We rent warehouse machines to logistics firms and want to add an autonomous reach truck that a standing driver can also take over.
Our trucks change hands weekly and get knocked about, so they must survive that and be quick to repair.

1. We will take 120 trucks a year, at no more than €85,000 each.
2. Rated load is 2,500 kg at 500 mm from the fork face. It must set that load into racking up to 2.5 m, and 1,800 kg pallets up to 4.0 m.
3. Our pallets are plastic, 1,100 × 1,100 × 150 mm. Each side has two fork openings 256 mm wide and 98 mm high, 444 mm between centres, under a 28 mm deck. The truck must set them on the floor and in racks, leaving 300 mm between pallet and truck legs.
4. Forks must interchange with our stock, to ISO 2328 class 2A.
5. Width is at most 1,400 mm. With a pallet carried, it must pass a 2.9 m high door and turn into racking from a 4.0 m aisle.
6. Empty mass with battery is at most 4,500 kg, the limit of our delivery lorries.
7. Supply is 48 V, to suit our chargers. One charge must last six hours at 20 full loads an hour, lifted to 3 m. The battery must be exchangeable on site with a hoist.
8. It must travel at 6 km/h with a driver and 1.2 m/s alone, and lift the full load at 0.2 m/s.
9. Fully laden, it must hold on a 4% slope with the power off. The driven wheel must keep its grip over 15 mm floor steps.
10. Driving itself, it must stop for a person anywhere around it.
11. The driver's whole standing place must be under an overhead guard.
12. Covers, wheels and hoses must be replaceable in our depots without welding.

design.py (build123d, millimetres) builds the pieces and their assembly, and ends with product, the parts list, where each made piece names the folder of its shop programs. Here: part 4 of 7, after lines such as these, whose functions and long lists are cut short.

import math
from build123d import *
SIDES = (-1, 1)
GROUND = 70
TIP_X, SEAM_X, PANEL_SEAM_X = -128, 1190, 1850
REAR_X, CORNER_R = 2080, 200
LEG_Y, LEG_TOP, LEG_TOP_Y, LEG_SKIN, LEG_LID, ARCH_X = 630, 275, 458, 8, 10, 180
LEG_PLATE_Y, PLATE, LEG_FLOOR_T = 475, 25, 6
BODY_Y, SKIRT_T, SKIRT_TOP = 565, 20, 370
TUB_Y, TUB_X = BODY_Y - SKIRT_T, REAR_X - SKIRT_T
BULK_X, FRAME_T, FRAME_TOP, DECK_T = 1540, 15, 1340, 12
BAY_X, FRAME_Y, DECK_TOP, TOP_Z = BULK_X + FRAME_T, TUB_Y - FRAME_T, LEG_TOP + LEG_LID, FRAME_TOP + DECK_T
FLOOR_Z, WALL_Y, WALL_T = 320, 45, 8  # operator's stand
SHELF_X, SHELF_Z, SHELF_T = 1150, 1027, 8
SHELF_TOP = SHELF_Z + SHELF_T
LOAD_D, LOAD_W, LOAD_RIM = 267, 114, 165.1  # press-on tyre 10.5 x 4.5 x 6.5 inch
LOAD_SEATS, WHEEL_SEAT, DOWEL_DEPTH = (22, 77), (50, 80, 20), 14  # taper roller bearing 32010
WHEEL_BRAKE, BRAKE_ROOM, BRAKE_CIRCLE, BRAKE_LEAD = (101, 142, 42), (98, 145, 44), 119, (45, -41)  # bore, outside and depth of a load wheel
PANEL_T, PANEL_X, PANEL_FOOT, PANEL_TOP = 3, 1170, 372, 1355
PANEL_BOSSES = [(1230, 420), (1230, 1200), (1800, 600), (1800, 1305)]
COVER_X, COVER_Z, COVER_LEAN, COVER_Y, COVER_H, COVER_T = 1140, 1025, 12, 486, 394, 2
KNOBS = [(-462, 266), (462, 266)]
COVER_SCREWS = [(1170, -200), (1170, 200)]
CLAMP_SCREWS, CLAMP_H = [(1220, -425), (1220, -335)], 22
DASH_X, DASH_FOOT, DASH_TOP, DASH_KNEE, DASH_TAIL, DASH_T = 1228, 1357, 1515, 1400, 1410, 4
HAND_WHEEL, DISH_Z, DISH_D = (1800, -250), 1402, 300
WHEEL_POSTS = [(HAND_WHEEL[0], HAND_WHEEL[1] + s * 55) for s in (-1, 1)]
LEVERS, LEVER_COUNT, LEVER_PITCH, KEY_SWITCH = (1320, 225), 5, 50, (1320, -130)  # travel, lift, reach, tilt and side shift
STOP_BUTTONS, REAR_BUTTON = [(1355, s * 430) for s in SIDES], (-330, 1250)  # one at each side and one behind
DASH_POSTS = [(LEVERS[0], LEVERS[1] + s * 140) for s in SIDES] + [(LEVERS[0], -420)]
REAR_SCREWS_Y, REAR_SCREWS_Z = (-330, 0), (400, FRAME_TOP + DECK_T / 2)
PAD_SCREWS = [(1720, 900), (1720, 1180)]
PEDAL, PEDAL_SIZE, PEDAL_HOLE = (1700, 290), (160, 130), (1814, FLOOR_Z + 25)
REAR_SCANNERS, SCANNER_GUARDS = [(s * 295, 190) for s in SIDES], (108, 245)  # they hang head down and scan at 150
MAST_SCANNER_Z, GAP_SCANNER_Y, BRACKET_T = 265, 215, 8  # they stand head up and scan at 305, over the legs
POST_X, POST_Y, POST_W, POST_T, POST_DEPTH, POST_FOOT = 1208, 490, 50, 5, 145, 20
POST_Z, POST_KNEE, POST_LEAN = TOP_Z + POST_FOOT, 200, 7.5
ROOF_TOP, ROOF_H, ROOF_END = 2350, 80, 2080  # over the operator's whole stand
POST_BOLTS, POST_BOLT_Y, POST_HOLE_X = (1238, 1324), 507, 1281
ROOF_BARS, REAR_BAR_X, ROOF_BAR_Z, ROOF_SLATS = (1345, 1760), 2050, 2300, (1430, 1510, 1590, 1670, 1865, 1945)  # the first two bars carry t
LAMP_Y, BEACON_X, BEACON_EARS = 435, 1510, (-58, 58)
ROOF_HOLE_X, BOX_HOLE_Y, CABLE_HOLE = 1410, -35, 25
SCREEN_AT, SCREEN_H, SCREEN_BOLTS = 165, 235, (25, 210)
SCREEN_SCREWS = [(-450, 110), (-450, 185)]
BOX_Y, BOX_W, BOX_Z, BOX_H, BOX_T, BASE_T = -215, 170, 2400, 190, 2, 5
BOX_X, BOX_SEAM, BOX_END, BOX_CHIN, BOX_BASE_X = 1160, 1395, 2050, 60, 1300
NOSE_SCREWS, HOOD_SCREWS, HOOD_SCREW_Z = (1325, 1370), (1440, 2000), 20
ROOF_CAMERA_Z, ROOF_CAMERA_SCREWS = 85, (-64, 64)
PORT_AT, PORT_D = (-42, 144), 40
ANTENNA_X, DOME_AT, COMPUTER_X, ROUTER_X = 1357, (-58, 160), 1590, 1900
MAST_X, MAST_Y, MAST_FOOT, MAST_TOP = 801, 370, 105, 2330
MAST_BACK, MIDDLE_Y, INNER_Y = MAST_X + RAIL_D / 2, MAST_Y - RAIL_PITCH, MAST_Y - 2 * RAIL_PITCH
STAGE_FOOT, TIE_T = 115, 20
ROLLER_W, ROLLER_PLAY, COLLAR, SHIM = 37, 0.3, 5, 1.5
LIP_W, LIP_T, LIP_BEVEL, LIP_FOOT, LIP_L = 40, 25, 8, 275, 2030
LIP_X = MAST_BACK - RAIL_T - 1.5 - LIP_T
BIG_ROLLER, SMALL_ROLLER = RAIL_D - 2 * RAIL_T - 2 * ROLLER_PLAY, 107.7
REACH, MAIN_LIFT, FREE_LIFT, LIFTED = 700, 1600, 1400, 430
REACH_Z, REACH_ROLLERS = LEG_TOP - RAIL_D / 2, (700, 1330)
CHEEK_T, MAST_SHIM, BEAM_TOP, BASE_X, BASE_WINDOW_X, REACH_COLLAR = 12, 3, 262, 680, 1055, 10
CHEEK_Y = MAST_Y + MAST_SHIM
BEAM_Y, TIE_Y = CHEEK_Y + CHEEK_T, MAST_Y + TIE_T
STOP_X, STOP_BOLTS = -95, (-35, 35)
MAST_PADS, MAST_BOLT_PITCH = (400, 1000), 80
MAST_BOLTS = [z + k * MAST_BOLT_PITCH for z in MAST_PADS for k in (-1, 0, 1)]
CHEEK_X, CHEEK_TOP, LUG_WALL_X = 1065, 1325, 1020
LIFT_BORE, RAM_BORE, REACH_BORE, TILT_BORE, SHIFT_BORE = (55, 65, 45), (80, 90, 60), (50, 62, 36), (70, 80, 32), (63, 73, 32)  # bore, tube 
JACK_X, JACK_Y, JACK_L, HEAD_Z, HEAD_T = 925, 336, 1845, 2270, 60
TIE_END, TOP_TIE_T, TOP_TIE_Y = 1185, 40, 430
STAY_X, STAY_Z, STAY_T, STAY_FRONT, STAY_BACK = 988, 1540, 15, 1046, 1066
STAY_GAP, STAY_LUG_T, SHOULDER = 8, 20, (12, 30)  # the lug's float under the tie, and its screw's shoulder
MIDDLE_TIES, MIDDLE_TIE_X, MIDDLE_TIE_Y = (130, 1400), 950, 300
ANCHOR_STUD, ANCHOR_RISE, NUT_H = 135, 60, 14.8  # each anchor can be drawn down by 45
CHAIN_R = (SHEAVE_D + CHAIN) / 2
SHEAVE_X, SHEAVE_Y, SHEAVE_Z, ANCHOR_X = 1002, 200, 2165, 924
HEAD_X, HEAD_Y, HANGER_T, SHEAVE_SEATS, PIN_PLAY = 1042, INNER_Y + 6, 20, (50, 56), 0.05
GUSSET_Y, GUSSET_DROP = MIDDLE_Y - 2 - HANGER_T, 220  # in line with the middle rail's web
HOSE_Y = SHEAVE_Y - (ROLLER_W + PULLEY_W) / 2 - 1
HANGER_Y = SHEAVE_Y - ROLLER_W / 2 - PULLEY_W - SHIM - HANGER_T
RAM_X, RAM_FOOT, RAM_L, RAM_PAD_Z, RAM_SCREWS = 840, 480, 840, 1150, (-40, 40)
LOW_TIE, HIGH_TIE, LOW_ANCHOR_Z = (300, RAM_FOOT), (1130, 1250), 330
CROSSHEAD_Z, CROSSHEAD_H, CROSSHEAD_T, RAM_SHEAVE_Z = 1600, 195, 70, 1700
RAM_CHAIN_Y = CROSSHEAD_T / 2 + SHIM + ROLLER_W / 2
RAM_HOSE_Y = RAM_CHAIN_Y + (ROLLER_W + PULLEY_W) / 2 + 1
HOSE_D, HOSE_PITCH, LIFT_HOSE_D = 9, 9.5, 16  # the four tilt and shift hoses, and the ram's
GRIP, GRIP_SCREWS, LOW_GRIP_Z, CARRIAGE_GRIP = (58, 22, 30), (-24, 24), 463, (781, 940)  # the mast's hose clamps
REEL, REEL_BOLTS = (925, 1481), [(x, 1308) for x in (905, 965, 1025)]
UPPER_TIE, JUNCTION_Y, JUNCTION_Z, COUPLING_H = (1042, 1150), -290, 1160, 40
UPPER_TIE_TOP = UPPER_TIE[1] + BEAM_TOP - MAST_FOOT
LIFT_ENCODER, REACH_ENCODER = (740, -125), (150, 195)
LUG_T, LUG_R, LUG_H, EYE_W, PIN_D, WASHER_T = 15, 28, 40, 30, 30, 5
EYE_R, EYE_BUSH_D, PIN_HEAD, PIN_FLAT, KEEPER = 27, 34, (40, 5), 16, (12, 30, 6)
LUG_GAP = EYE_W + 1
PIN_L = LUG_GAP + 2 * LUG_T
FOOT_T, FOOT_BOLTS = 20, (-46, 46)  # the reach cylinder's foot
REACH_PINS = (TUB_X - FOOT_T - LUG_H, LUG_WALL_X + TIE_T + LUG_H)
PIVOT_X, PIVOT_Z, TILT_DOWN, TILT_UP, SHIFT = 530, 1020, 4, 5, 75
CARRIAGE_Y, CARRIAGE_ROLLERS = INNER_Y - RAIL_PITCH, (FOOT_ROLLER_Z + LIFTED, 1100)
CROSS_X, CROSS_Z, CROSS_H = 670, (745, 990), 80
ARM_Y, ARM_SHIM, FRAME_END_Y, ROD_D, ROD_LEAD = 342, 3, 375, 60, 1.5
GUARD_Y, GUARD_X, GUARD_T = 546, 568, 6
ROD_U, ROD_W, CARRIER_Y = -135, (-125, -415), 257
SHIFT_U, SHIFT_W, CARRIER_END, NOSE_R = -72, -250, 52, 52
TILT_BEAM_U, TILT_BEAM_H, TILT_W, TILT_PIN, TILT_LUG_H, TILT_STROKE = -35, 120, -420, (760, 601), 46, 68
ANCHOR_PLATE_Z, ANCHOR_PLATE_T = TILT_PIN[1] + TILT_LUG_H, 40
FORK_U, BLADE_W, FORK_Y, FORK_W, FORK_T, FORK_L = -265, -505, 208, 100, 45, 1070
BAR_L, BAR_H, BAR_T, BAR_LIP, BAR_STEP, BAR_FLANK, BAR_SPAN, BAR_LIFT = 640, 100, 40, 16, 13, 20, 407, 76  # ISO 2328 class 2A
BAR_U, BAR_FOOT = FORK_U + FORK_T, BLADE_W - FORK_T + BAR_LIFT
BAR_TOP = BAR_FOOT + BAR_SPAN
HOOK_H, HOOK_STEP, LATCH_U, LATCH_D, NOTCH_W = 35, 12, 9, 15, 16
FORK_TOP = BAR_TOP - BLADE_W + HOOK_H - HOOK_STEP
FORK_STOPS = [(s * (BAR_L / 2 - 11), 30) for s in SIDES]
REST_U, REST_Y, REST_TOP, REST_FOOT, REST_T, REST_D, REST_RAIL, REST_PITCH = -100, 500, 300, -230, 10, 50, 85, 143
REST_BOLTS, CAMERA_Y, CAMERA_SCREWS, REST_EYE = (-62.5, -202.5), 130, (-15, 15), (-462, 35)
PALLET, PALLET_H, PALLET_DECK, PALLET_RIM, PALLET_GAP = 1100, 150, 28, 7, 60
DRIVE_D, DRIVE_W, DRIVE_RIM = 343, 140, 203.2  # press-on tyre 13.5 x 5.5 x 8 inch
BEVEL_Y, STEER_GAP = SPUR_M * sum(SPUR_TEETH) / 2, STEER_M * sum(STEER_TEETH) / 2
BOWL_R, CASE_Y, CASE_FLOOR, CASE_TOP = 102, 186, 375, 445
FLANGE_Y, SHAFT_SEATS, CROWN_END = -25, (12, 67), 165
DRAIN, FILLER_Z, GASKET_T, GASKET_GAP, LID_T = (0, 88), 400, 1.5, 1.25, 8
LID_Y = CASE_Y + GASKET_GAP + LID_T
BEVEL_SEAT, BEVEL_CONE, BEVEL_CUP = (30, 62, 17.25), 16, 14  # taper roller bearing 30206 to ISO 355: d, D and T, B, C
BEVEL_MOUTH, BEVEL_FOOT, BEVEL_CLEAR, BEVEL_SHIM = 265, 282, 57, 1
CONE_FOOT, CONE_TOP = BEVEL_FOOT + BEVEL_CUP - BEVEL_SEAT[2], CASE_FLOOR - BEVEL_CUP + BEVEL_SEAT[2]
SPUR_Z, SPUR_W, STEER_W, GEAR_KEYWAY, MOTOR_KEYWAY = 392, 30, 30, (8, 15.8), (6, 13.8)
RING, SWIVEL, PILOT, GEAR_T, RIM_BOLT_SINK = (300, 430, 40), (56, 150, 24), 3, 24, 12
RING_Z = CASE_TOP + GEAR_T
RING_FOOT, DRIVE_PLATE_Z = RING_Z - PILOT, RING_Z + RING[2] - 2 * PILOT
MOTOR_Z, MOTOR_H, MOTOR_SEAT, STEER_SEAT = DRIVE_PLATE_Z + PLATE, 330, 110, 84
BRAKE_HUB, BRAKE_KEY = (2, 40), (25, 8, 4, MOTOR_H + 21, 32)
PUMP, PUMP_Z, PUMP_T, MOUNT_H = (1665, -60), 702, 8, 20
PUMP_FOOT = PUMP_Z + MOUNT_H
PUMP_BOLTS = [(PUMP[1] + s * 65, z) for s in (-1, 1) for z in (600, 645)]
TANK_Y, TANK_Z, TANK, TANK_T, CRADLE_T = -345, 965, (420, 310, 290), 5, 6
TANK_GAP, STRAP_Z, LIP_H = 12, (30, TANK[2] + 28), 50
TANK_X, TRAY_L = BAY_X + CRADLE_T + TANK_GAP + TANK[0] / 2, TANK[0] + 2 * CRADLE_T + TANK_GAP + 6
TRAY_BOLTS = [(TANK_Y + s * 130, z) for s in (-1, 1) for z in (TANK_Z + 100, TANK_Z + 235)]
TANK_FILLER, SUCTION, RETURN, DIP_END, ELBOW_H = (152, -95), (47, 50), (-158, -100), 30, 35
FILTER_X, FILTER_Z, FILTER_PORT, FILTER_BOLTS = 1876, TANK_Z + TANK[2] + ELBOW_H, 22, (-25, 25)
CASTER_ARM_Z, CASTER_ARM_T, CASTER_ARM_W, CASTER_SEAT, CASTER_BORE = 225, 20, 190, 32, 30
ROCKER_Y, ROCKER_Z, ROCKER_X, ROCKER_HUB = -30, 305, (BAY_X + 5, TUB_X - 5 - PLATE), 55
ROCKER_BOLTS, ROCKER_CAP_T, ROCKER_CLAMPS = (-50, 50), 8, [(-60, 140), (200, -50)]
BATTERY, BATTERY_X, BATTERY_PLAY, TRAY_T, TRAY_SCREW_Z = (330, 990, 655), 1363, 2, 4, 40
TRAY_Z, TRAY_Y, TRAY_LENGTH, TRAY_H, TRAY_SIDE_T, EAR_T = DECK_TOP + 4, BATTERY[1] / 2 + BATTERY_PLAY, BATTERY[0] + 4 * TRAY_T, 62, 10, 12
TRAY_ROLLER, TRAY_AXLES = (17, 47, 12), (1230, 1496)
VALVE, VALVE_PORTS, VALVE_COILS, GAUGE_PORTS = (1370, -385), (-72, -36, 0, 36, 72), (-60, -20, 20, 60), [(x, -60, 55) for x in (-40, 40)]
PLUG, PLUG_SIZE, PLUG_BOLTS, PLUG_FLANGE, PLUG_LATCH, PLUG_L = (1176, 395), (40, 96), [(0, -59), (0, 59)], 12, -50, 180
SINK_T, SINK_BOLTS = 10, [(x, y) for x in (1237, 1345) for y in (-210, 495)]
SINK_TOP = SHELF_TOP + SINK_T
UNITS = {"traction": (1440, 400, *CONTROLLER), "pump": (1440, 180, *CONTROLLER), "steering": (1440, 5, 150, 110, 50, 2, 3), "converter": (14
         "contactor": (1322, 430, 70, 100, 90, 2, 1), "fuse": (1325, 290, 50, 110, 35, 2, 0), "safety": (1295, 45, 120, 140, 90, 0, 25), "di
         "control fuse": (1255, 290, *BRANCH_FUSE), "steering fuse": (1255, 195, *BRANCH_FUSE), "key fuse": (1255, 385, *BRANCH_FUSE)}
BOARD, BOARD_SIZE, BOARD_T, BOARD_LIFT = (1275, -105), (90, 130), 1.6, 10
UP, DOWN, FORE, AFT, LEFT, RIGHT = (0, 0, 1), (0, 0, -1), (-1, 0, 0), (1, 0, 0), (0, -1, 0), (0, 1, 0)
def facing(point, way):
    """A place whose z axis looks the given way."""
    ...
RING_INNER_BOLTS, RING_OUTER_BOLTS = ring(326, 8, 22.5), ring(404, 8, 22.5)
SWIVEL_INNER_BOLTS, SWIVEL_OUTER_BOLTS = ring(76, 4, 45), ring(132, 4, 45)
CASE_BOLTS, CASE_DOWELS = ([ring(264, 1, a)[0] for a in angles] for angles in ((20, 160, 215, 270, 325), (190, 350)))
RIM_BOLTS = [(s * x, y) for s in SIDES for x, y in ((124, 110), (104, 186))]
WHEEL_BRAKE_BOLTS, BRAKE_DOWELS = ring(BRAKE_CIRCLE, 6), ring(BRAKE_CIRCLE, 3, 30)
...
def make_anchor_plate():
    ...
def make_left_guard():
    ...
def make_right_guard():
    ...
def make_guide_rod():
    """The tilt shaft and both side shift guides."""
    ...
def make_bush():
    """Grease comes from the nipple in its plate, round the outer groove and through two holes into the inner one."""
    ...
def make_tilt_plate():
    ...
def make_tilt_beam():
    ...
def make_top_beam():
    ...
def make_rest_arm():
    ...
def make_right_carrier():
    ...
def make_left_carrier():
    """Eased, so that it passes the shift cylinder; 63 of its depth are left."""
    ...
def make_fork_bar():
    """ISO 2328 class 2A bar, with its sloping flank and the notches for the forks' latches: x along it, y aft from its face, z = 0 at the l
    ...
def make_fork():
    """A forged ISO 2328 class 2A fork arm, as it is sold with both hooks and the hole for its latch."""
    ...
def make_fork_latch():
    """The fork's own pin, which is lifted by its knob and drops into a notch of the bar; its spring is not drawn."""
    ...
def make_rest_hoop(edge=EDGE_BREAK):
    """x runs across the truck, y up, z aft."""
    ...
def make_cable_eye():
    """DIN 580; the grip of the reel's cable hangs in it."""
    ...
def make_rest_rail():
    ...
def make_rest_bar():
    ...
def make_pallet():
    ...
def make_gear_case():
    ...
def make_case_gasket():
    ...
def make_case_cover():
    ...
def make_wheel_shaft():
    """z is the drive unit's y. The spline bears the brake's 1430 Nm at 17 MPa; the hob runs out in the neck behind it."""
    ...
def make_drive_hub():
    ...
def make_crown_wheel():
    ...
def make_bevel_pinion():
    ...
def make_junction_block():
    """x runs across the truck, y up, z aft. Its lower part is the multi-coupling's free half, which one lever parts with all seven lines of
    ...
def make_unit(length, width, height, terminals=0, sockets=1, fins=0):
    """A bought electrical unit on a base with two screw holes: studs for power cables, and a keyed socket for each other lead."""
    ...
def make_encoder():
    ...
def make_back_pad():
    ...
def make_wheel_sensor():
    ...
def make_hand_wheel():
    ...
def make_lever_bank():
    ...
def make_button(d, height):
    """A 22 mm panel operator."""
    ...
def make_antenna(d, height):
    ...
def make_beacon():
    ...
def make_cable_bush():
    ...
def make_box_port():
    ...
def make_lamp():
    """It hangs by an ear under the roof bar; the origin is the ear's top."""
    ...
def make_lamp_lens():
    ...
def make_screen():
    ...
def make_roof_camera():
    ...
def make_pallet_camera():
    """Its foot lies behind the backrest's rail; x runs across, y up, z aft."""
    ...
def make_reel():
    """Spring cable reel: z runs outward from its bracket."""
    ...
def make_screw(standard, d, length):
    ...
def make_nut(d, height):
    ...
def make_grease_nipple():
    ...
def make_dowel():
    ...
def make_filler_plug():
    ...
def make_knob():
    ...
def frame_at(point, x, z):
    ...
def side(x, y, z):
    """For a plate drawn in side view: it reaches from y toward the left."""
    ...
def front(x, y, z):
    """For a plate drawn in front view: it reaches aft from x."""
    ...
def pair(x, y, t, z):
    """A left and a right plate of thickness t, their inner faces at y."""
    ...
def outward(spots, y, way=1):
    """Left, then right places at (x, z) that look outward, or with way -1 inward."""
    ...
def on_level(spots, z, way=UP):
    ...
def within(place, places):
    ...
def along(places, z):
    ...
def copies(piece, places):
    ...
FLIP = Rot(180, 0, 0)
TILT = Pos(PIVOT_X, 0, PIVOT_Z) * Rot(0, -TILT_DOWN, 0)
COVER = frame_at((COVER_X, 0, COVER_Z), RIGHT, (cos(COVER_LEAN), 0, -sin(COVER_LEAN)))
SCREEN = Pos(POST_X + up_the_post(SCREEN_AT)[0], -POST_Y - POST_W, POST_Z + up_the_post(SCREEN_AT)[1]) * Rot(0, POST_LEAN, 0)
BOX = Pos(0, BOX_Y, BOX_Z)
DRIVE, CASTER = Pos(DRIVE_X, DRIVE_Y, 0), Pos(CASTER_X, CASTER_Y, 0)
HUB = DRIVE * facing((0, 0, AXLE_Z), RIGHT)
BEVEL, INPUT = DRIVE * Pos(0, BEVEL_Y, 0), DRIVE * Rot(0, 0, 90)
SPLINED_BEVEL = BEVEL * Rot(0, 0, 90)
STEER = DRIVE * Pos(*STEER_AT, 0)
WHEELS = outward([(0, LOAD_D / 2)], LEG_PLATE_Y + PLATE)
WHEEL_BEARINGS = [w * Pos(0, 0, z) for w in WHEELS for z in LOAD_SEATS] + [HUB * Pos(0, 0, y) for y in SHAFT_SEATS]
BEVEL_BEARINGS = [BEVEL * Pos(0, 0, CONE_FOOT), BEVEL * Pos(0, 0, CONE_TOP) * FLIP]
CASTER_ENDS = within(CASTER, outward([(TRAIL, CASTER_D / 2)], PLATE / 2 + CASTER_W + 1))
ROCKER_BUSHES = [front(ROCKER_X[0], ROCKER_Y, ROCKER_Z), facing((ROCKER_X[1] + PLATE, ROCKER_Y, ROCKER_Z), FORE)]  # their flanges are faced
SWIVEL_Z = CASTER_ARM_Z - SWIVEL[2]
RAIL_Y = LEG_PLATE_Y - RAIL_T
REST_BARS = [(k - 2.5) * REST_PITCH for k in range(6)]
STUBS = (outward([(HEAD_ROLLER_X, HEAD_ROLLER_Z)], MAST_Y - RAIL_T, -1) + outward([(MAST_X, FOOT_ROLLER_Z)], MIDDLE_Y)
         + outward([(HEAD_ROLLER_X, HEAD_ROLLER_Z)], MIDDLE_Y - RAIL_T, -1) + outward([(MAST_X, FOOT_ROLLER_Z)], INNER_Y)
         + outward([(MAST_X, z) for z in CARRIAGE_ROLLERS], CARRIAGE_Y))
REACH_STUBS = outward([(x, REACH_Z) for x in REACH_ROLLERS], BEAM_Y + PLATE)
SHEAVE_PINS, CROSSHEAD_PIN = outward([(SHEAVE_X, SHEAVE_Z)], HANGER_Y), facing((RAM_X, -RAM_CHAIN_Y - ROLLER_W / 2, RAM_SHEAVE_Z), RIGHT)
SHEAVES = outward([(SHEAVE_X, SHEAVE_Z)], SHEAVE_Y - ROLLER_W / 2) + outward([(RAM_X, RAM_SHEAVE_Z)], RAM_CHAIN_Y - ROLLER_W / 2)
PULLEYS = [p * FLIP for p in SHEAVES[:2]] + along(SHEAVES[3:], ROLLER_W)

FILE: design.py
# Shims: 1-12 on the stubs, 13-14 mast pulleys, 15-16 ram sheaves, 17-20 reach rollers, 21 crown wheel. Each is chosen at assembly: a roller's, from 0 to 4, until it has 0.5
# of side play on the welded frame's width; the crown wheel's and the bevel pinion's to the pair's marked mounting distance and backlash; the tilt frame's, from 0 to 6,
# until it has 1 of side play outside the welded pivot arms
SHIMS = along(STUBS, COLLAR) + along(SHEAVE_PINS, HANGER_T) + along(SHEAVES[2:], -SHIM) + along(REACH_STUBS, REACH_COLLAR) + [HUB * Pos(0, 0, SHAFT_SEATS[1] + WHEEL_SEAT[2])]
ARM_SHIMS = outward([(PIVOT_X, PIVOT_Z)], ARM_Y + PLATE)

# Hose clamps: 1 stay tie, 2 low tie, 3 high tie and 4 carriage hold the tilt and shift hoses at both ends of each pulley's loop; the single ones hold the ram's hose likewise
HOSE_GRIPS = [front(STAY_BACK, -HOSE_Y, STAY_Z + STAY_T / 2), front(MAST_BACK + TIE_T, -HOSE_Y, LOW_GRIP_Z), front(MAST_BACK + TIE_T, RAM_HOSE_Y, RAM_PAD_Z),
              facing((CARRIAGE_GRIP[0], RAM_HOSE_Y, CARRIAGE_GRIP[1]), FORE)]
SINGLE_GRIPS = [Pos(0, 2 * HOSE_Y, 0) * p for p in HOSE_GRIPS[:2]]

# Clevises: 1 reach cylinder's foot, 2 reach rod, 3-4 tilt cylinder, 5-6 shift cylinder
CLEVISES = [frame_at((REACH_PINS[0], 0, REACH_Z), FORE, RIGHT), frame_at((REACH_PINS[1], 0, REACH_Z), AFT, RIGHT),
            frame_at((TILT_PIN[0], 0, TILT_PIN[1]), DOWN, RIGHT), TILT * frame_at((TILT_BEAM_U + LUG_H, 0, TILT_W), AFT, RIGHT),
            TILT * frame_at((SHIFT_U, LUG_H - FRAME_END_Y, SHIFT_W), RIGHT, UP), TILT * frame_at((SHIFT_U, CARRIER_Y - LUG_H, SHIFT_W), LEFT, UP)]
TILT_LINE = CLEVISES[3].position - CLEVISES[2].position
REACH_CYLINDER = frame_at(CLEVISES[0].position, UP, FORE)
TILT_CYLINDER = frame_at(CLEVISES[2].position, Vector(RIGHT).cross(TILT_LINE), TILT_LINE)
SHIFT_CYLINDER = TILT * frame_at((SHIFT_U, LUG_H - FRAME_END_Y, SHIFT_W), FORE, RIGHT)
ROD_EYES = {"Reach": REACH_PINS[0] - REACH_PINS[1], "Tilt": TILT_LINE.length - 1, "Shift": FRAME_END_Y + CARRIER_Y - 2 * LUG_H - SHIFT}
GREASED = {"Reach": 1, "Tilt": -1, "Shift": 1}  # from above, from below and from the front
EYES = [place * frame_at((0, 0, z), (GREASED[name], 0, 0), RIGHT)
        for name, place, out in (("Reach", REACH_CYLINDER, 0), ("Tilt", TILT_CYLINDER, 1), ("Shift", SHIFT_CYLINDER, SHIFT)) for z in (0, ROD_EYES[name] + out)]

# Shaft ends: 1-6 clevis pins, 7 bevel pinion, 8 motor pinion, 9 steering pinion, 10 brake disc
SHAFT_ENDS = [c * Pos(0, 0, -PIN_L / 2) * FLIP for c in CLEVISES] + [BEVEL * Pos(0, 0, SPUR_Z + SPUR_W), DRIVE * Pos(0, 0, SPUR_Z - 1) * FLIP, STEER * Pos(0, 0, CASE_TOP + 1) * FLIP,
                                                                      DRIVE * Pos(0, 0, MOTOR_Z + MOTOR_H + BRAKE_HUB[1])]

LUGS = [c * Pos(0, 0, z) for c in CLEVISES for z in (-PIN_L / 2, LUG_GAP / 2)]

# End washers: 1-2 load wheels, 3-4 caster wheels, 5 crown wheel, 6 crosshead pin, 7-8 sheave pins
END_WASHERS = along(WHEELS, LOAD_SEATS[1] + WHEEL_SEAT[2]) + CASTER_ENDS + [HUB * Pos(0, 0, CROWN_END)] + [p * FLIP for p in (CROSSHEAD_PIN, *SHEAVE_PINS)]
ROD_WASHERS = within(TILT, outward([(ROD_U, w) for w in ROD_W], FRAME_END_Y + PLATE) + outward([(0, 0)], FRAME_END_Y + PLATE))

# Grease nipples: 1-2 tilt plates, 3-6 carriers, 7-8 rocker, 9-14 the cylinders' eyes
NIPPLES = (within(TILT, on_level([(0, s * (FRAME_END_Y + PLATE / 2)) for s in SIDES], NOSE_R)
                  + [facing((ROD_U, s * (CARRIER_Y + PLATE / 2), w + k * CARRIER_END), (0, 0, k)) for s in SIDES for w, k in zip(ROD_W, (1, -1))])
           + [facing((x + PLATE / 2, ROCKER_Y - ROCKER_HUB, ROCKER_Z), LEFT) for x in ROCKER_X] + [p * front(EYE_R, 0, 0) for p in EYES])

# Chain anchors: 1-2 inner stage's foot, 3-4 reach carriage, 5-6 inner stage's middle, 7-8 carriage
ANCHORS = [Pos(x, s * y, z) for x, y, z in [(ANCHOR_X, SHEAVE_Y, LOW_ANCHOR_Z + PLATE), (SHEAVE_X + CHAIN_R, SHEAVE_Y, UPPER_TIE_TOP), (ANCHOR_X, RAM_CHAIN_Y, HIGH_TIE[1]),
                                            (RAM_X - CHAIN_R, RAM_CHAIN_Y, ANCHOR_PLATE_Z + ANCHOR_PLATE_T)] for s in SIDES]
ANCHOR_SEATS = [p * FLIP for p in along(ANCHORS[:6], -PLATE) + along(ANCHORS[6:], -ANCHOR_PLATE_T)]

ANCHOR_NUTS = ANCHORS + ANCHOR_SEATS + along(ANCHOR_SEATS, NUT_H)  # one over the plate; under it one that bears the load, and its lock nut
POST_MID = POST_Y + POST_W / 2
ANTENNA, DOME = BOX * Pos(ANTENNA_X, 0, BOX_H), BOX * front(BOX_END, *DOME_AT)
LAMP_SPOTS, LAMP_Z = [(ROOF_BARS[0], s * LAMP_Y) for s in SIDES], ROOF_BAR_Z - ROOF_H / 2 - 6.5
FILLER = DRIVE * facing((0, BEVEL_Y + BOWL_R + 11.5, FILLER_Z), RIGHT)

# Cable bushes: 1 roof, 2 roof box, 3-4 skirt, 5 bulkhead, 6 partition, 7-8 top plate
CABLE_BUSHES = [Pos(ROOF_HOLE_X, -POST_MID, ROOF_TOP), BOX * Pos(ROOF_HOLE_X, BOX_HOLE_Y, BASE_T), *[facing((TUB_X, *at), FORE) for at in REAR_SCANNERS], front(BAY_X, REACH_ENCODER[0], REACH_ENCODER[1] - 60),
                side(PEDAL_HOLE[0], WALL_Y, PEDAL_HOLE[1]), facing((POST_HOLE_X, -POST_MID, FRAME_TOP), DOWN), Pos(*HAND_WHEEL, TOP_Z)]
OPERATORS = on_level([*STOP_BUTTONS, KEY_SWITCH], DASH_TOP) + [front(REAR_X, *REAR_BUTTON)]

# Scanners: 1-2 rear skirt, 3-4 mast foot, 5 the gap behind the mast
SCANNER_BRACKETS = along(HORN_FACES, -BRACKET_T) + [front(BASE_WINDOW_X + BRACKET_T, GAP_SCANNER_Y, MAST_SCANNER_Z) * Rot(0, 180, 0)]
SCANNERS = [front(REAR_X, *at) * Rot(0, 0, 180) for at in REAR_SCANNERS] + [p * Rot(0, 180, 0) for p in SCANNER_BRACKETS]
TRAY_EARS = [front(SEAM_X - EAR_T, s * (FRAME_Y + FRAME_T / 2), DECK_TOP + TRAY_SCREW_Z) * Rot(0, 0, 90 - 90 * s) for s in SIDES]
TRAY_WHEELS = outward([(x, DECK_TOP + TRAY_ROLLER[1] / 2) for x in TRAY_AXLES], TRAY_Y + TRAY_SIDE_T)
TRANSDUCERS = within(Pos(*VALVE, SHELF_TOP), [facing(p, LEFT) for p in GAUGE_PORTS])
SUCTION_PORT, RETURN_PORT = facing((TANK_X + SUCTION[0], TANK_Y + TANK[1] / 2, TANK_Z + SUCTION[1]), RIGHT), Pos(TANK_X + RETURN[0], TANK_Y + RETURN[1], TANK_Z + TANK[2])

# Screws by their job: standard, thread, length, places. All go in with medium thread locker, which is not drawn
SCREWS = {
    "Stop screw": ("ISO4762", 12, 40, outward([(STOP_X, REACH_Z + z) for z in STOP_BOLTS], RAIL_Y - PLATE, -1)),
    "End screw": ("ISO4017", 12, 25, along(END_WASHERS + ROD_WASHERS, WASHER_T)),
    "Pin screw": ("ISO4017", 10, 25, along(SHAFT_ENDS, WASHER_T)),
    "Panel screw": ("ISO4017", 8, 25, outward(PANEL_BOSSES, FRAME_Y, -1)),
    "Rear cover screw": ("ISO7380", 6, 12, [front(REAR_X, y, z) for y in REAR_SCREWS_Y for z in REAR_SCREWS_Z]),
    "Front cover screw": ("ISO7380", 6, 10, on_level(COVER_SCREWS, COVER_Z, DOWN)),
    "Dash screw": ("ISO7380", 6, 20, on_level(DASH_POSTS[:2], DASH_TOP + 5) + on_level(WHEEL_POSTS, DISH_Z + 5)),
    "Dash corner screw": ("ISO7380", 6, 16, on_level(DASH_POSTS[2:], DASH_TOP + 1.6)),
    "Guard bolt": ("ISO4017", 16, 30, on_level([(x, s * POST_BOLT_Y) for s in SIDES for x in POST_BOLTS], FRAME_TOP, DOWN)),
    "Lamp screw": ("ISO4017", 8, 12, on_level(LAMP_SPOTS, LAMP_Z - 5, DOWN)),
    "Beacon screw": ("ISO7380", 5, 12, on_level([(BEACON_X + x, -POST_MID) for x in BEACON_EARS], ROOF_TOP + 4)),
    "Screen screw": ("ISO7380", 5, 10, within(SCREEN, [facing((-3, y + POST_Y + POST_W, s), FORE) for y, s in SCREEN_SCREWS + [(-POST_MID, s) for s in SCREEN_BOLTS]])),
    "Box screw": ("ISO4017", 8, 16, within(BOX, on_level([(x, y) for x in ROOF_BARS for y, _ in PAIR], BASE_T))),
    "Hood screw": ("ISO7380", 5, 10, within(BOX, outward([(x, HOOD_SCREW_Z) for x in NOSE_SCREWS + HOOD_SCREWS], BOX_W / 2) + [facing((BOX_X, y, ROOF_CAMERA_Z), FORE) for y in ROOF_CAMERA_SCREWS])),
    "Unit screw": ("ISO4762", 5, 16, on_level([h for unit in UNITS.values() for h in unit_holes(*unit[:4])], SINK_TOP + 7) + on_level(unit_holes(*PEDAL, *PEDAL_SIZE), FLOOR_Z + 7)),
    "Computer screw": ("ISO4762", 5, 12, within(BOX, on_level(unit_holes(COMPUTER_X, 0, *COMPUTER) + unit_holes(ROUTER_X, 0, *ROUTER), BASE_T + 7))),
    "Clamp screw": ("ISO4762", 6, 30, on_level(CLAMP_SCREWS, SHELF_TOP + CLAMP_H)),
    "Board screw": ("ISO4762", 3, 20, on_level(moved(BOARD_HOLES, BOARD), SINK_TOP + BOARD_LIFT + BOARD_T)),
    "Cooling plate screw": ("ISO4017", 8, 16, on_level(SINK_BOLTS, SHELF_Z, DOWN)),
    "Valve screw": ("ISO4017", 8, 20, on_level(moved(VALVE_BOLTS, VALVE), SHELF_Z, DOWN)),
    "Plug screw": ("ISO4762", 6, 20, on_level(moved(PLUG_BOLTS, PLUG), SHELF_TOP + PLUG_FLANGE)),
    "Tray screw": ("ISO4017", 8, 30, [p * FLIP for p in TRAY_EARS]),
    "Tank screw": ("ISO4017", 8, 30, [facing((BULK_X, y, z), FORE) for y, z in TRAY_BOLTS]),
    "Strap screw": ("ISO7380", 6, 10, [front(BAY_X + x + 2, TANK_Y, TANK_Z + z) for x, z in zip((TRAY_L, CRADLE_T), STRAP_Z)]),
    "Pump screw": ("ISO4017", 8, 20, on_level(moved(PUMP_SCREWS, PUMP), PUMP_FOOT + 12)),
    "Pump bracket screw": ("ISO4017", 8, 25, [facing((BULK_X, y, z), FORE) for y, z in PUMP_BOLTS]),
    "Pad screw": ("ISO4017", 6, 25, [facing((x, TUB_Y, z), RIGHT) for x, z in PAD_SCREWS]),
    "Scanner screw": ("ISO4017", 6, 30, [facing((TUB_X, y, z), FORE) for at in REAR_SCANNERS for y, z in moved(PAIR, at)]),
    "Front scanner screw": ("ISO4017", 6, 20, [p * Pos(y, 0, BRACKET_T) for p in SCANNER_BRACKETS for y, _ in PAIR]),
    "Scanner bracket screw": ("ISO4017", 8, 25, [p * Pos(*at, 0) * FLIP for p in SCANNER_BRACKETS for at in BRACKET_BOLTS]),
    "Wheel brake screw": ("ISO4762", 6, 35, [w * Pos(*at, WHEEL_BRAKE[2] - 19) for w in WHEELS for at in WHEEL_BRAKE_BOLTS]),
    "Filter screw": ("ISO7380", 8, 20, [facing((FILTER_X + x, WALL_Y + WALL_T, FILTER_Z), RIGHT) for x in FILTER_BOLTS]),
    "Reach foot bolt": ("ISO4017", 16, 40, [front(REAR_X, y, REACH_Z) for y in FOOT_BOLTS]),
    "Reach encoder screw": ("ISO4017", 6, 25, [front(BAY_X, y, z) for y, z in moved(ENCODER_BOLTS, REACH_ENCODER)]),
    "Lift encoder screw": ("ISO4017", 6, 35, on_level(moved(ENCODER_BOLTS, LIFT_ENCODER), MAST_FOOT - PLATE, DOWN)),
    "Mast bolt": ("ISO4017", 14, 30, outward([(MAST_X, z) for z in MAST_BOLTS], BEAM_Y)),
    "Head bolt": ("ISO4017", 16, 80, on_level([(JACK_X, s * JACK_Y) for s in SIDES], HEAD_Z + HEAD_T)),
    "Ram screw": ("ISO4017", 10, 35, [front(MAST_BACK + TIE_T, y, RAM_PAD_Z) for y in RAM_SCREWS]),
    "Chain hood screw": ("ISO4017", 8, 16, on_level(moved(ENCODER_BOLTS, (RAM_X, 0)), CROSSHEAD_Z + CROSSHEAD_H + 3)),
    "Hose grip screw": ("ISO4762", 5, 40, [p * Pos(x, 0, GRIP[2]) for p in HOSE_GRIPS + SINGLE_GRIPS for x in GRIP_SCREWS]),
    "Junction screw": ("ISO4017", 8, 25, [front(UPPER_TIE[0] + TIE_T + 8, y, z) for y, z in JUNCTION_BOLTS]),
    "Reel screw": ("ISO4017", 8, 20, [facing((x, -BEAM_Y, z), RIGHT) for x, z in moved(PAIR, REEL)]),
    "Reel bracket screw": ("ISO4017", 10, 20, [side(x, -BEAM_Y - 8, z) for x, z in REEL_BOLTS]),
    "Shaft set screw": ("ISO4026", 12, 20, on_level([(PIVOT_X, s * (ARM_Y + PLATE / 2)) for s in SIDES], PIVOT_Z + 50)),
    "Backrest bolt": ("ISO4017", 12, 30, within(TILT, outward([(REST_U + REST_D / 2, w) for w in REST_BOLTS], REST_Y))),
    "Camera screw": ("ISO7380", 6, 20, within(TILT, [facing((REST_U, CAMERA_Y + y, REST_RAIL), FORE) for y in CAMERA_SCREWS])),
    "Fork stop screw": ("ISO4762", 10, 16, within(TILT, on_level([(BAR_U + u, y) for y, u in FORK_STOPS], BAR_TOP - BAR_STEP))),
    "Wheel bolt": ("ISO4017", 14, 40, within(HUB, on_level(WHEEL_BOLTS, FLANGE_Y - 20, DOWN))),
    "Case cover screw": ("ISO4017", 8, 20, within(HUB, on_level(CASE_COVER_BOLTS, LID_Y))),
    "Drain plug": ("ISO4017", 12, 10, [HUB * Pos(*DRAIN, LID_Y + 1.5)]),
    "Retainer screw": ("ISO4017", 6, 16, within(BEVEL, on_level(RETAINER_BOLTS, CASE_FLOOR + 5))),
    "Case bolt": ("ISO4017", 12, 45, within(DRIVE, on_level(CASE_BOLTS, RING_Z))),
    "Rim screw": ("ISO4762", 8, 25, within(DRIVE, on_level(RIM_BOLTS, RING_Z - RIM_BOLT_SINK))),
    "Ring screw": ("ISO4762", 10, 45, within(DRIVE, on_level(RING_INNER_BOLTS, RING_FOOT + 25) + on_level(RING_OUTER_BOLTS, MOTOR_Z))),
    "Motor screw": ("ISO4017", 10, 35, within(DRIVE, on_level(MOTOR_BOLTS, MOTOR_Z + 15))),
    "Brake screw": ("ISO4762", 8, 70, within(DRIVE, on_level(BRAKE_BOLTS, MOTOR_Z + MOTOR_H + 60))),
    "Steering screw": ("ISO4762", 8, 30, within(STEER, on_level(STEER_BOLTS, MOTOR_Z + 12))),
    "Caster plate screw": ("ISO4017", 8, 25, within(CASTER, on_level(SWIVEL_INNER_BOLTS, SWIVEL_Z - 12, DOWN))),
    "Caster arm screw": ("ISO4017", 8, 35, within(CASTER, on_level(SWIVEL_OUTER_BOLTS, CASTER_ARM_Z + CASTER_ARM_T))),
    "Rocker screw": ("ISO4017", 12, 25, [front(REAR_X + ROCKER_CAP_T, ROCKER_Y + y, ROCKER_Z) for y in (0, *ROCKER_BOLTS)]),
}


def screws(job):
    return copies(make_screw(*SCREWS[job][:3]), SCREWS[job][3])


def rails(y, foot, x=MAST_X):
    return [Pos(x, -y, foot), Pos(x, y, foot) * Rot(0, 0, 180)]


if __name__ == "__main__":
    assembly = Compound(children=[
        *copies(make_leg_plate(), pair(0, LEG_PLATE_Y, PLATE, GROUND)),  # Leg plate
        *copies(make_leg_side(), pair(0, LEG_Y - LEG_SKIN, LEG_SKIN, GROUND)),  # Leg side
        *copies(make_leg_top(), [Pos(0, s * (LEG_Y + LEG_TOP_Y) / 2, LEG_TOP) for s in SIDES]),  # Leg top
        *copies(make_leg_floor(), [Pos(ARCH_X + LEG_LID, y, GROUND) for y in (LEG_SKIN - LEG_Y, LEG_PLATE_Y + PLATE)]),  # Leg floor
        *copies(make_leg_end(), [front(ARCH_X, y, GROUND) for y in (LEG_SKIN - LEG_Y, LEG_PLATE_Y + PLATE)]),  # Leg end
        *copies(make_leg_nose(), [front(TIP_X + 3, y, LEG_TOP - 20) for y in (4 - LEG_Y, LEG_PLATE_Y + PLATE)]),  # Leg nose
        *copies(make_reach_channel(), [frame_at((TIP_X, s * LEG_PLATE_Y, REACH_Z), (0, 0, s), AFT) for s in SIDES]),  # Reach channel
        *copies(make_reach_stop(), outward([(STOP_X, REACH_Z)], RAIL_Y, -1)),  # Reach stop
        Pos(REAR_X, 0, GROUND) * make_skirt(),  # Skirt-1
        *copies(make_scanner_guard(), [Pos(REAR_X, y, z) for y, _ in REAR_SCANNERS for z in SCANNER_GUARDS]),  # Scanner guard
        *copies(make_cover_tab(), [frame_at((REAR_X - PANEL_T - FRAME_T, y, SKIRT_TOP), UP, AFT) for y in REAR_SCREWS_Y]),  # Cover tab
        *copies(make_sponson(), [Pos(SEAM_X, -LEG_Y, GROUND), Pos(SEAM_X, LEG_Y, LEG_TOP + 4) * FLIP]),  # Sponson
        *copies(make_sponson_top(), [Pos(SEAM_X, -BODY_Y, LEG_TOP + 4 + LEG_LID) * FLIP, Pos(SEAM_X, BODY_Y, LEG_TOP + 4)]),  # Sponson top
        Pos(SEAM_X, 0, LEG_TOP) * make_deck(),  # Deck-1
        front(BULK_X, 0, GROUND) * make_bulkhead(),  # Bulkhead-1
        *copies(make_side_frame(), pair(SEAM_X, FRAME_Y, FRAME_T, DECK_TOP)),  # Side frame
        Pos(SEAM_X, 0, SHELF_Z) * make_shelf(),  # Shelf-1
        *copies(make_battery_keeper(), [Pos(BULK_X - 5, s * (BATTERY[1] / 2 - 3), SHELF_Z) for s in SIDES]),  # Battery keeper
        Pos(BAY_X, 0, FRAME_TOP) * make_top_plate(),  # Top plate-1
        Pos(*JAMB, FLOOR_Z) * make_corner_post(),  # Corner post-1
        side(BAY_X, WALL_Y + WALL_T, FLOOR_Z) * make_partition(),  # Partition-1
        Pos(BAY_X, WALL_Y, FLOOR_Z - DECK_T) * make_floor(),  # Floor-1
        Pos(BAY_X, WALL_Y, FLOOR_Z) * make_floor_mat(),  # Floor mat-1
        COVER * Pos(0, KNOBS[0][1], COVER_T) * make_cover_bar(),  # Cover bar-1
        *copies(make_lug(), LUGS[:4] + LUGS[6:]),  # Lug
        *copies(make_tilt_lug(), LUGS[4:6]),  # Tilt lug
        front(TUB_X - FOOT_T, 0, REACH_Z) * make_reach_foot(),  # Reach foot-1
        *copies(make_clevis_pin(), along(CLEVISES, -PIN_L / 2)),  # Clevis pin
        *copies(make_pin_keeper(), [c * Pos(-PIN_FLAT - 0.5, 0, PIN_L / 2) for c in CLEVISES]),  # Pin keeper
        *copies(make_eye_bush(), EYES),  # Eye bush
        *copies(make_pin_washer(), SHAFT_ENDS),  # Pin washer
        *copies(make_end_washer(), END_WASHERS),  # End washer
        *copies(make_rod_washer(), ROD_WASHERS),  # Rod washer

        *copies(make_load_axle(), WHEELS),  # Load axle
        *copies(make_load_hub(), WHEELS),  # Load hub
        *copies(make_wheel_brake(), WHEELS),  # Wheel brake
        *copies(make_wheel_brake_rotor(), WHEELS),  # Wheel brake rotor
        *copies(make_hub_cap(), WHEELS),  # Hub cap
        *copies(make_tyre(LOAD_D, LOAD_W, LOAD_RIM), along(WHEELS, 6)),  # Load tyre
        *copies(make_inner_ring(*WHEEL_SEAT), WHEEL_BEARINGS),  # Wheel bearing cone
        *copies(make_outer_ring(*WHEEL_SEAT), WHEEL_BEARINGS),  # Wheel bearing cup
        *copies(make_cone_spacer(), along(WHEELS, LOAD_SEATS[0] + WHEEL_SEAT[2]) + along([HUB], SHAFT_SEATS[0] + WHEEL_SEAT[2])),  # Cone spacer
        *copies(make_lip_seal(), along(WHEELS, 11) + along([HUB], 1.5)),  # Lip seal

        Pos(PANEL_X, -BODY_Y, PANEL_FOOT) * make_left_panel(),  # Left panel-1
        Pos(PANEL_X, BODY_Y, PANEL_FOOT) * make_right_panel(),  # Right panel-1
        *copies(make_panel_boss(), outward(PANEL_BOSSES, TUB_Y)),  # Panel boss
        Pos(REAR_X, 0, PANEL_FOOT) * make_rear_cover(),  # Rear cover-1
        COVER * make_front_cover(),  # Front cover-1
        *copies(make_cover_cheek(), [COVER * front(y, 0, 0) for y in (-COVER_Y, COVER_Y - COVER_T)]),  # Cover cheek
        *copies(make_knob(), within(COVER, on_level(KNOBS, 0, DOWN))),  # Cover knob
        Pos(DASH_X, 0, DASH_FOOT) * make_dash(),  # Dash-1
        Pos(*DASH_POSTS[2], DASH_TOP) * make_washer(6.4, 18, 1.6),  # Dash washer-1
        *copies(make_dash_post(), on_level(DASH_POSTS, TOP_Z)),  # Dash post
        *copies(make_wheel_post(), on_level(WHEEL_POSTS, TOP_Z)),  # Wheel post
        Pos(*HAND_WHEEL, DISH_Z) * make_wheel_sensor(),  # Wheel sensor-1
        Pos(*HAND_WHEEL, DISH_Z) * make_hand_wheel(),  # Hand wheel-1
        Pos(*LEVERS, DASH_TOP) * make_lever_bank(),  # Lever bank-1
        *copies(make_button(42, 34), OPERATORS[:2] + OPERATORS[3:]),  # Stop button
        OPERATORS[2] * make_button(26, 24),  # Key switch-1
        *copies(make_nut(22, 6), along(OPERATORS[:3], -DASH_T - 6) + along(OPERATORS[3:], -PANEL_T - 6)),  # Operator nut
        side(PAD_SCREWS[0][0], FRAME_Y, (PAD_SCREWS[0][1] + PAD_SCREWS[1][1]) / 2) * make_back_pad(),  # Back pad-1
        Pos(*PEDAL, FLOOR_Z) * make_unit(*PEDAL_SIZE, 24),  # Pedal-1

        *copies(make_post_side(), pair(POST_X, POST_Y, POST_T, POST_Z) + pair(POST_X, POST_Y + POST_W - POST_T, POST_T, POST_Z)),  # Post side
        *copies(make_post_front(), pair(POST_X, POST_Y + POST_T, POST_W - 2 * POST_T, POST_Z)),  # Post front
        *copies(make_post_back(), pair(POST_X, POST_Y + POST_T, POST_W - 2 * POST_T, POST_Z)),  # Post back
        *copies(make_post_foot(), [Pos(POST_X, -POST_MID, TOP_Z), Pos(POST_X, POST_MID, POST_Z) * FLIP]),  # Post foot
        *copies(make_roof_bar(), [side(x, 0, ROOF_BAR_Z) for x in (*ROOF_BARS, REAR_BAR_X)]),  # Roof bar
        *copies(make_roof_slat(), [side(x, 0, ROOF_BAR_Z + 10) for x in ROOF_SLATS]),  # Roof slat
        *copies(make_box_foot(), [side(x, BOX_Y, (BOX_Z + ROOF_BAR_Z + ROOF_H / 2) / 2) for x in ROOF_BARS]),  # Box foot
        *copies(make_lamp(), on_level(LAMP_SPOTS, LAMP_Z)),  # Lamp
        *copies(make_lamp_lens(), on_level(LAMP_SPOTS, LAMP_Z)),  # Lamp lens
        Pos(BEACON_X, -POST_MID, ROOF_TOP) * make_beacon(),  # Beacon-1
        *copies(make_cable_bush(), CABLE_BUSHES),  # Cable bush
        SCREEN * make_screen_bracket(),  # Screen bracket-1
        SCREEN * Pos(0, POST_W, 0) * make_screen(),  # Screen-1
        BOX * Pos(BOX_BASE_X, 0, 0) * make_box_base(),  # Box base-1
        BOX * Pos(BOX_SEAM + 2, 0, 0) * make_box_hood(),  # Box hood-1
        BOX * Pos(BOX_X, 0, 0) * make_box_nose(),  # Box nose-1
        *copies(make_box_side(), within(BOX, pair(BOX_SEAM + 2, BOX_W / 2 - BOX_T, BOX_T, 0))),  # Box side
        *copies(make_nose_cheek(), within(BOX, pair(BOX_X, BOX_W / 2 - BOX_T, BOX_T, 0))),  # Nose cheek
        BOX * Pos(COMPUTER_X, 0, BASE_T) * make_unit(*COMPUTER, 80, 0, COMPUTER_SOCKETS, 14),  # Computer-1
        BOX * Pos(ROUTER_X, 0, BASE_T) * make_unit(*ROUTER, 45, 0, ROUTER_SOCKETS),  # Router-1
        BOX * Pos(BOX_X + BOX_T, 0, ROOF_CAMERA_Z) * make_roof_camera(),  # Roof camera-1
        BOX * facing((BOX_X, *PORT_AT), FORE) * make_box_port(),  # Box port-1
        ANTENNA * make_antenna(40, 24),  # Antenna-1
        DOME * make_antenna(92, 70),  # Radio dome-1
        *copies(make_nut(12, 6), along([ANTENNA, DOME], -BOX_T - 6)),  # Antenna nut

        Pos(MAST_X, 0, MAST_FOOT - PLATE) * make_reach_base(),  # Reach base-1
        *copies(make_reach_beam(), pair(MAST_X, BEAM_Y, PLATE, MAST_FOOT)),  # Reach beam
        *copies(make_reach_cheek(), pair(MAST_X, CHEEK_Y, CHEEK_T, MAST_FOOT)),  # Reach cheek
        *copies(make_mast_shim(), [p for z in MAST_PADS for p in pair(MAST_X, MAST_Y, MAST_SHIM, z)]),  # Mast shim
        *copies(make_reach_tie(), [front(LUG_WALL_X, 0, MAST_FOOT), front(UPPER_TIE[0], 0, UPPER_TIE[1])]),  # Reach tie
        REACH_CYLINDER * make_cylinder_barrel(*REACH_BORE, REACH),  # Reach barrel-1

        REACH_CYLINDER * make_cylinder_rod(*REACH_BORE[::2], ROD_EYES["Reach"]),  # Reach rod-1
        *copies(make_roller_stub(), STUBS),  # Roller stub
        *copies(make_reach_stub(), REACH_STUBS),  # Reach stub
        *copies(make_washer(50.1, 62, SHIM), SHIMS),  # Shim
        *copies(make_roller(BIG_ROLLER), along(SHIMS[16:20] + SHIMS[2:4] + SHIMS[6:12], SHIM)),  # Roller
        *copies(make_roller(SMALL_ROLLER), along(SHIMS[:2] + SHIMS[4:6], SHIM)),  # Head roller
        *copies(make_sheave(), SHEAVES),  # Sheave
        *copies(make_sheave_pin(), SHEAVE_PINS),  # Sheave pin
        CROSSHEAD_PIN * make_crosshead_pin(),  # Crosshead pin-1
        *copies(make_hose_pulley(), PULLEYS),  # Hose pulley
        *copies(make_hose_grip(HOSE_D, 4), HOSE_GRIPS),  # Hose grip
        *copies(make_hose_grip(LIFT_HOSE_D, 1), SINGLE_GRIPS),  # Single hose grip
        front(UPPER_TIE[0] + TIE_T, JUNCTION_Y, JUNCTION_Z) * make_junction_block(),  # Junction block-1
        side(REEL[0], -BEAM_Y, REEL[1]) * make_reel_bracket(),  # Reel bracket-1
        side(REEL[0], -BEAM_Y - 8, REEL[1]) * make_reel(),  # Cable reel-1
        *copies(make_encoder(), [facing((BULK_X, *REACH_ENCODER), FORE), Pos(*LIFT_ENCODER, MAST_FOOT)]),  # Wire encoder
        *copies(make_scanner_bracket(), SCANNER_BRACKETS),  # Scanner bracket

        rails(MAST_Y, MAST_FOOT)[0] * make_outer_rail(),  # Outer rail-1
        rails(MAST_Y, MAST_FOOT)[1] * make_right_outer_rail(),  # Right outer rail-1
        rails(MIDDLE_Y, STAGE_FOOT)[0] * make_middle_rail(),  # Middle rail-1
        rails(MIDDLE_Y, STAGE_FOOT)[1] * make_right_middle_rail(),  # Right middle rail-1
        *copies(make_inner_rail(), rails(INNER_Y, STAGE_FOOT)),  # Inner rail
        *copies(make_rail_lip(), [p for y in (MIDDLE_Y, INNER_Y) for p in rails(y + LIP_W / 2, LIP_FOOT, LIP_X + LIP_T / 2)]),  # Rail lip
        Pos(MAST_BACK, 0, MAST_TOP - TOP_TIE_T) * make_top_tie(),  # Top tie-1
        Pos(MAST_BACK, 0, STAY_Z) * make_stay_tie(),  # Stay tie-1
        *copies(make_middle_tie(), [Pos(MAST_BACK, 0, z) for z in MIDDLE_TIES]),  # Middle tie
        Pos(MAST_BACK, 0, HEAD_Z) * make_mast_head(),  # Mast head-1
        *copies(make_sheave_plate(), pair(SHEAVE_X, GUSSET_Y, HANGER_T, SHEAVE_Z)),  # Sheave plate
        *copies(make_sheave_hanger(), pair(SHEAVE_X, HANGER_Y, HANGER_T, SHEAVE_Z)),  # Sheave hanger
        front(MAST_BACK, 0, LOW_TIE[0]) * make_low_tie(),  # Low tie-1
        front(MAST_BACK, 0, HIGH_TIE[0]) * make_high_tie(),  # High tie-1
        Pos(MAST_X, 0, MAST_TOP - TIE_T) * make_inner_cap(),  # Inner cap-1
        *copies(make_main_anchor_bar(), [Pos(MAST_BACK + TIE_T, 0, LOW_ANCHOR_Z), Pos(UPPER_TIE[0] + TIE_T, 0, UPPER_TIE_TOP - PLATE)]),  # Main anchor bar
        Pos(MAST_BACK + TIE_T, 0, HIGH_TIE[1] - PLATE) * make_ram_anchor_bar(),  # Ram anchor bar-1
        Pos(RAM_X, 0, RAM_FOOT - PLATE) * make_ram_foot(),  # Ram foot-1
        side(MAST_BACK, TIE_T / 2, RAM_FOOT - PLATE) * make_ram_gusset(),  # Ram gusset-1
        side(RAM_X, CROSSHEAD_T / 2, CROSSHEAD_Z) * make_crosshead(),  # Crosshead-1
        Pos(RAM_X, 0, CROSSHEAD_Z + CROSSHEAD_H) * make_chain_hood(),  # Chain hood-1
        *copies(make_chain_anchor(), along(ANCHORS, ANCHOR_RISE)),  # Chain anchor
        *copies(make_nut(16, NUT_H), ANCHOR_NUTS),  # Anchor nut
        *copies(make_jack_barrel(), [Pos(JACK_X, s * JACK_Y, MAST_FOOT) for s in SIDES]),  # Lift barrel
        *copies(make_jack_rod(), [Pos(JACK_X, s * JACK_Y, MAST_FOOT) for s in SIDES]),  # Lift rod
        *copies(make_stay_screw(), on_level([(STAY_X, s * JACK_Y) for s in SIDES], STAY_Z - STAY_GAP)),  # Stay screw
        Pos(RAM_X, 0, RAM_FOOT) * make_ram_barrel(),  # Ram barrel-1
        Pos(RAM_X, 0, RAM_FOOT + LIFTED / 2) * make_ram_rod(),  # Ram rod-1

        *copies(make_roller_plate(), pair(PIVOT_X, CARRIAGE_Y - PLATE, PLATE, PIVOT_Z)),  # Roller plate
        *copies(make_cross_beam(), [side(CROSS_X + PLATE / 2, 0, z + CROSS_H / 2) for z in CROSS_Z]),  # Cross beam
        *copies(make_pivot_arm(), pair(PIVOT_X, ARM_Y, PLATE, PIVOT_Z)),  # Pivot arm
        *copies(make_washer(ROD_D + 0.2, 75, ARM_SHIM), ARM_SHIMS),  # Arm shim
        front(CARRIAGE_GRIP[0], RAM_HOSE_Y, CARRIAGE_GRIP[1]) * make_grip_bracket(),  # Grip bracket-1
        Pos(TILT_PIN[0], 0, ANCHOR_PLATE_Z) * make_anchor_plate(),  # Anchor plate-1
        Pos(CROSS_X, -GUARD_Y, CROSS_Z[0]) * make_left_guard(),  # Left guard-1
        Pos(CROSS_X, GUARD_Y, CROSS_Z[0]) * make_right_guard(),  # Right guard-1
        *copies(make_guide_rod(), within(TILT, [side(0, 0, 0)] + [side(ROD_U, 0, w) for w in ROD_W])),  # Guide rod
        *copies(make_bush(), within(TILT, outward([(0, 0)], FRAME_END_Y) + outward([(ROD_U, w) for w in ROD_W], CARRIER_Y + PLATE, -1)) + ROCKER_BUSHES),  # Bush
        *copies(make_grease_nipple(), NIPPLES),  # Grease nipple
        *copies(make_tilt_plate(), within(TILT, pair(0, FRAME_END_Y, PLATE, 0))),  # Tilt plate
        TILT * side(TILT_BEAM_U - 25, 0, TILT_W) * make_tilt_beam(),  # Tilt beam-1
        TILT * side(-72, 0, -100) * make_top_beam(),  # Top beam-1
        *copies(make_rest_arm(), [TILT * frame_at((REST_U + REST_D / 2, s * (FRAME_END_Y + PLATE), w - PLATE / 2), (0, s, 0), UP) for s in SIDES for w in REST_BOLTS]),  # Rest arm
        TILT_CYLINDER * make_cylinder_barrel(*TILT_BORE, TILT_STROKE, GREASED["Tilt"]),  # Tilt barrel-1
        TILT_CYLINDER * Pos(0, 0, 1) * make_cylinder_rod(*TILT_BORE[::2], ROD_EYES["Tilt"], GREASED["Tilt"]),  # Tilt rod-1
        SHIFT_CYLINDER * make_cylinder_barrel(*SHIFT_BORE, 2 * SHIFT),  # Shift barrel-1
        SHIFT_CYLINDER * Pos(0, 0, SHIFT) * make_cylinder_rod(*SHIFT_BORE[::2], ROD_EYES["Shift"]),  # Shift rod-1
        TILT * side(ROD_U, -CARRIER_Y, ROD_W[0]) * make_left_carrier(),  # Left carrier-1
        TILT * side(ROD_U, CARRIER_Y + PLATE, ROD_W[0]) * make_right_carrier(),  # Right carrier-1
        *copies(make_fork_bar(), [TILT * frame_at((BAR_U, 0, BAR_TOP), LEFT, UP), TILT * frame_at((BAR_U, 0, BAR_FOOT), RIGHT, DOWN)]),  # Fork bar
        *copies(make_fork(), [TILT * side(FORK_U, s * FORK_Y + FORK_W / 2, BLADE_W) for s in SIDES]),  # Fork
        *copies(make_fork_latch(), within(TILT, on_level([(BAR_U + LATCH_U, s * FORK_Y) for s in SIDES], BLADE_W + FORK_TOP))),  # Fork latch
        TILT * front(REST_U, 0, 0) * make_rest_hoop(),  # Rest hoop-1
        TILT * Pos(REST_U + REST_EYE[1], REST_EYE[0], REST_TOP) * make_cable_eye(),  # Cable eye-1
        TILT * front(REST_U, 0, REST_RAIL) * make_rest_rail(),  # Rest rail-1
        *copies(make_rest_bar(), [TILT * Pos(REST_U + 15, y, REST_RAIL + 20) for y in REST_BARS]),  # Rest bar
        TILT * front(REST_U + REST_T, CAMERA_Y, REST_RAIL) * make_pallet_camera(),  # Pallet camera-1
        TILT * Pos(FORK_U - PALLET_GAP - PALLET / 2, 0, BLADE_W + PALLET_DECK - PALLET_H) * make_pallet(),  # Pallet-1

        DRIVE * make_gear_case(),  # Gear case-1
        HUB * Pos(0, 0, CASE_Y) * make_case_gasket(),  # Case gasket-1
        HUB * Pos(0, 0, CASE_Y + GASKET_GAP) * make_case_cover(),  # Case cover-1
        HUB * Pos(*DRAIN, LID_Y) * make_washer(12.2, 18, 1.5),  # Drain washer-1
        FILLER * make_filler_plug(),  # Filler plug-1
        *copies(make_dowel(), within(DRIVE, on_level(CASE_DOWELS, CASE_TOP - 12)) + [w * Pos(*at, BRAKE_ROOM[2] - 12) for w in WHEELS for at in BRAKE_DOWELS]),  # Dowel
        HUB * make_wheel_shaft(),  # Wheel shaft-1
        HUB * make_crown_wheel(),  # Crown wheel-1
        HUB * make_drive_hub(),  # Drive hub-1
        HUB * Pos(0, 0, -DRIVE_W / 2) * make_tyre(DRIVE_D, DRIVE_W, DRIVE_RIM),  # Drive tyre-1
        SPLINED_BEVEL * make_bevel_pinion(),  # Bevel pinion-1
        BEVEL * Pos(0, 0, CONE_FOOT - BEVEL_SHIM) * make_washer(30.1, 42, BEVEL_SHIM),  # Pinion shim-1
        *copies(make_inner_ring(*BEVEL_SEAT, BEVEL_CONE), BEVEL_BEARINGS),  # Bevel bearing cone
        *copies(make_outer_ring(*BEVEL_SEAT, BEVEL_CUP), BEVEL_BEARINGS),  # Bevel bearing cup
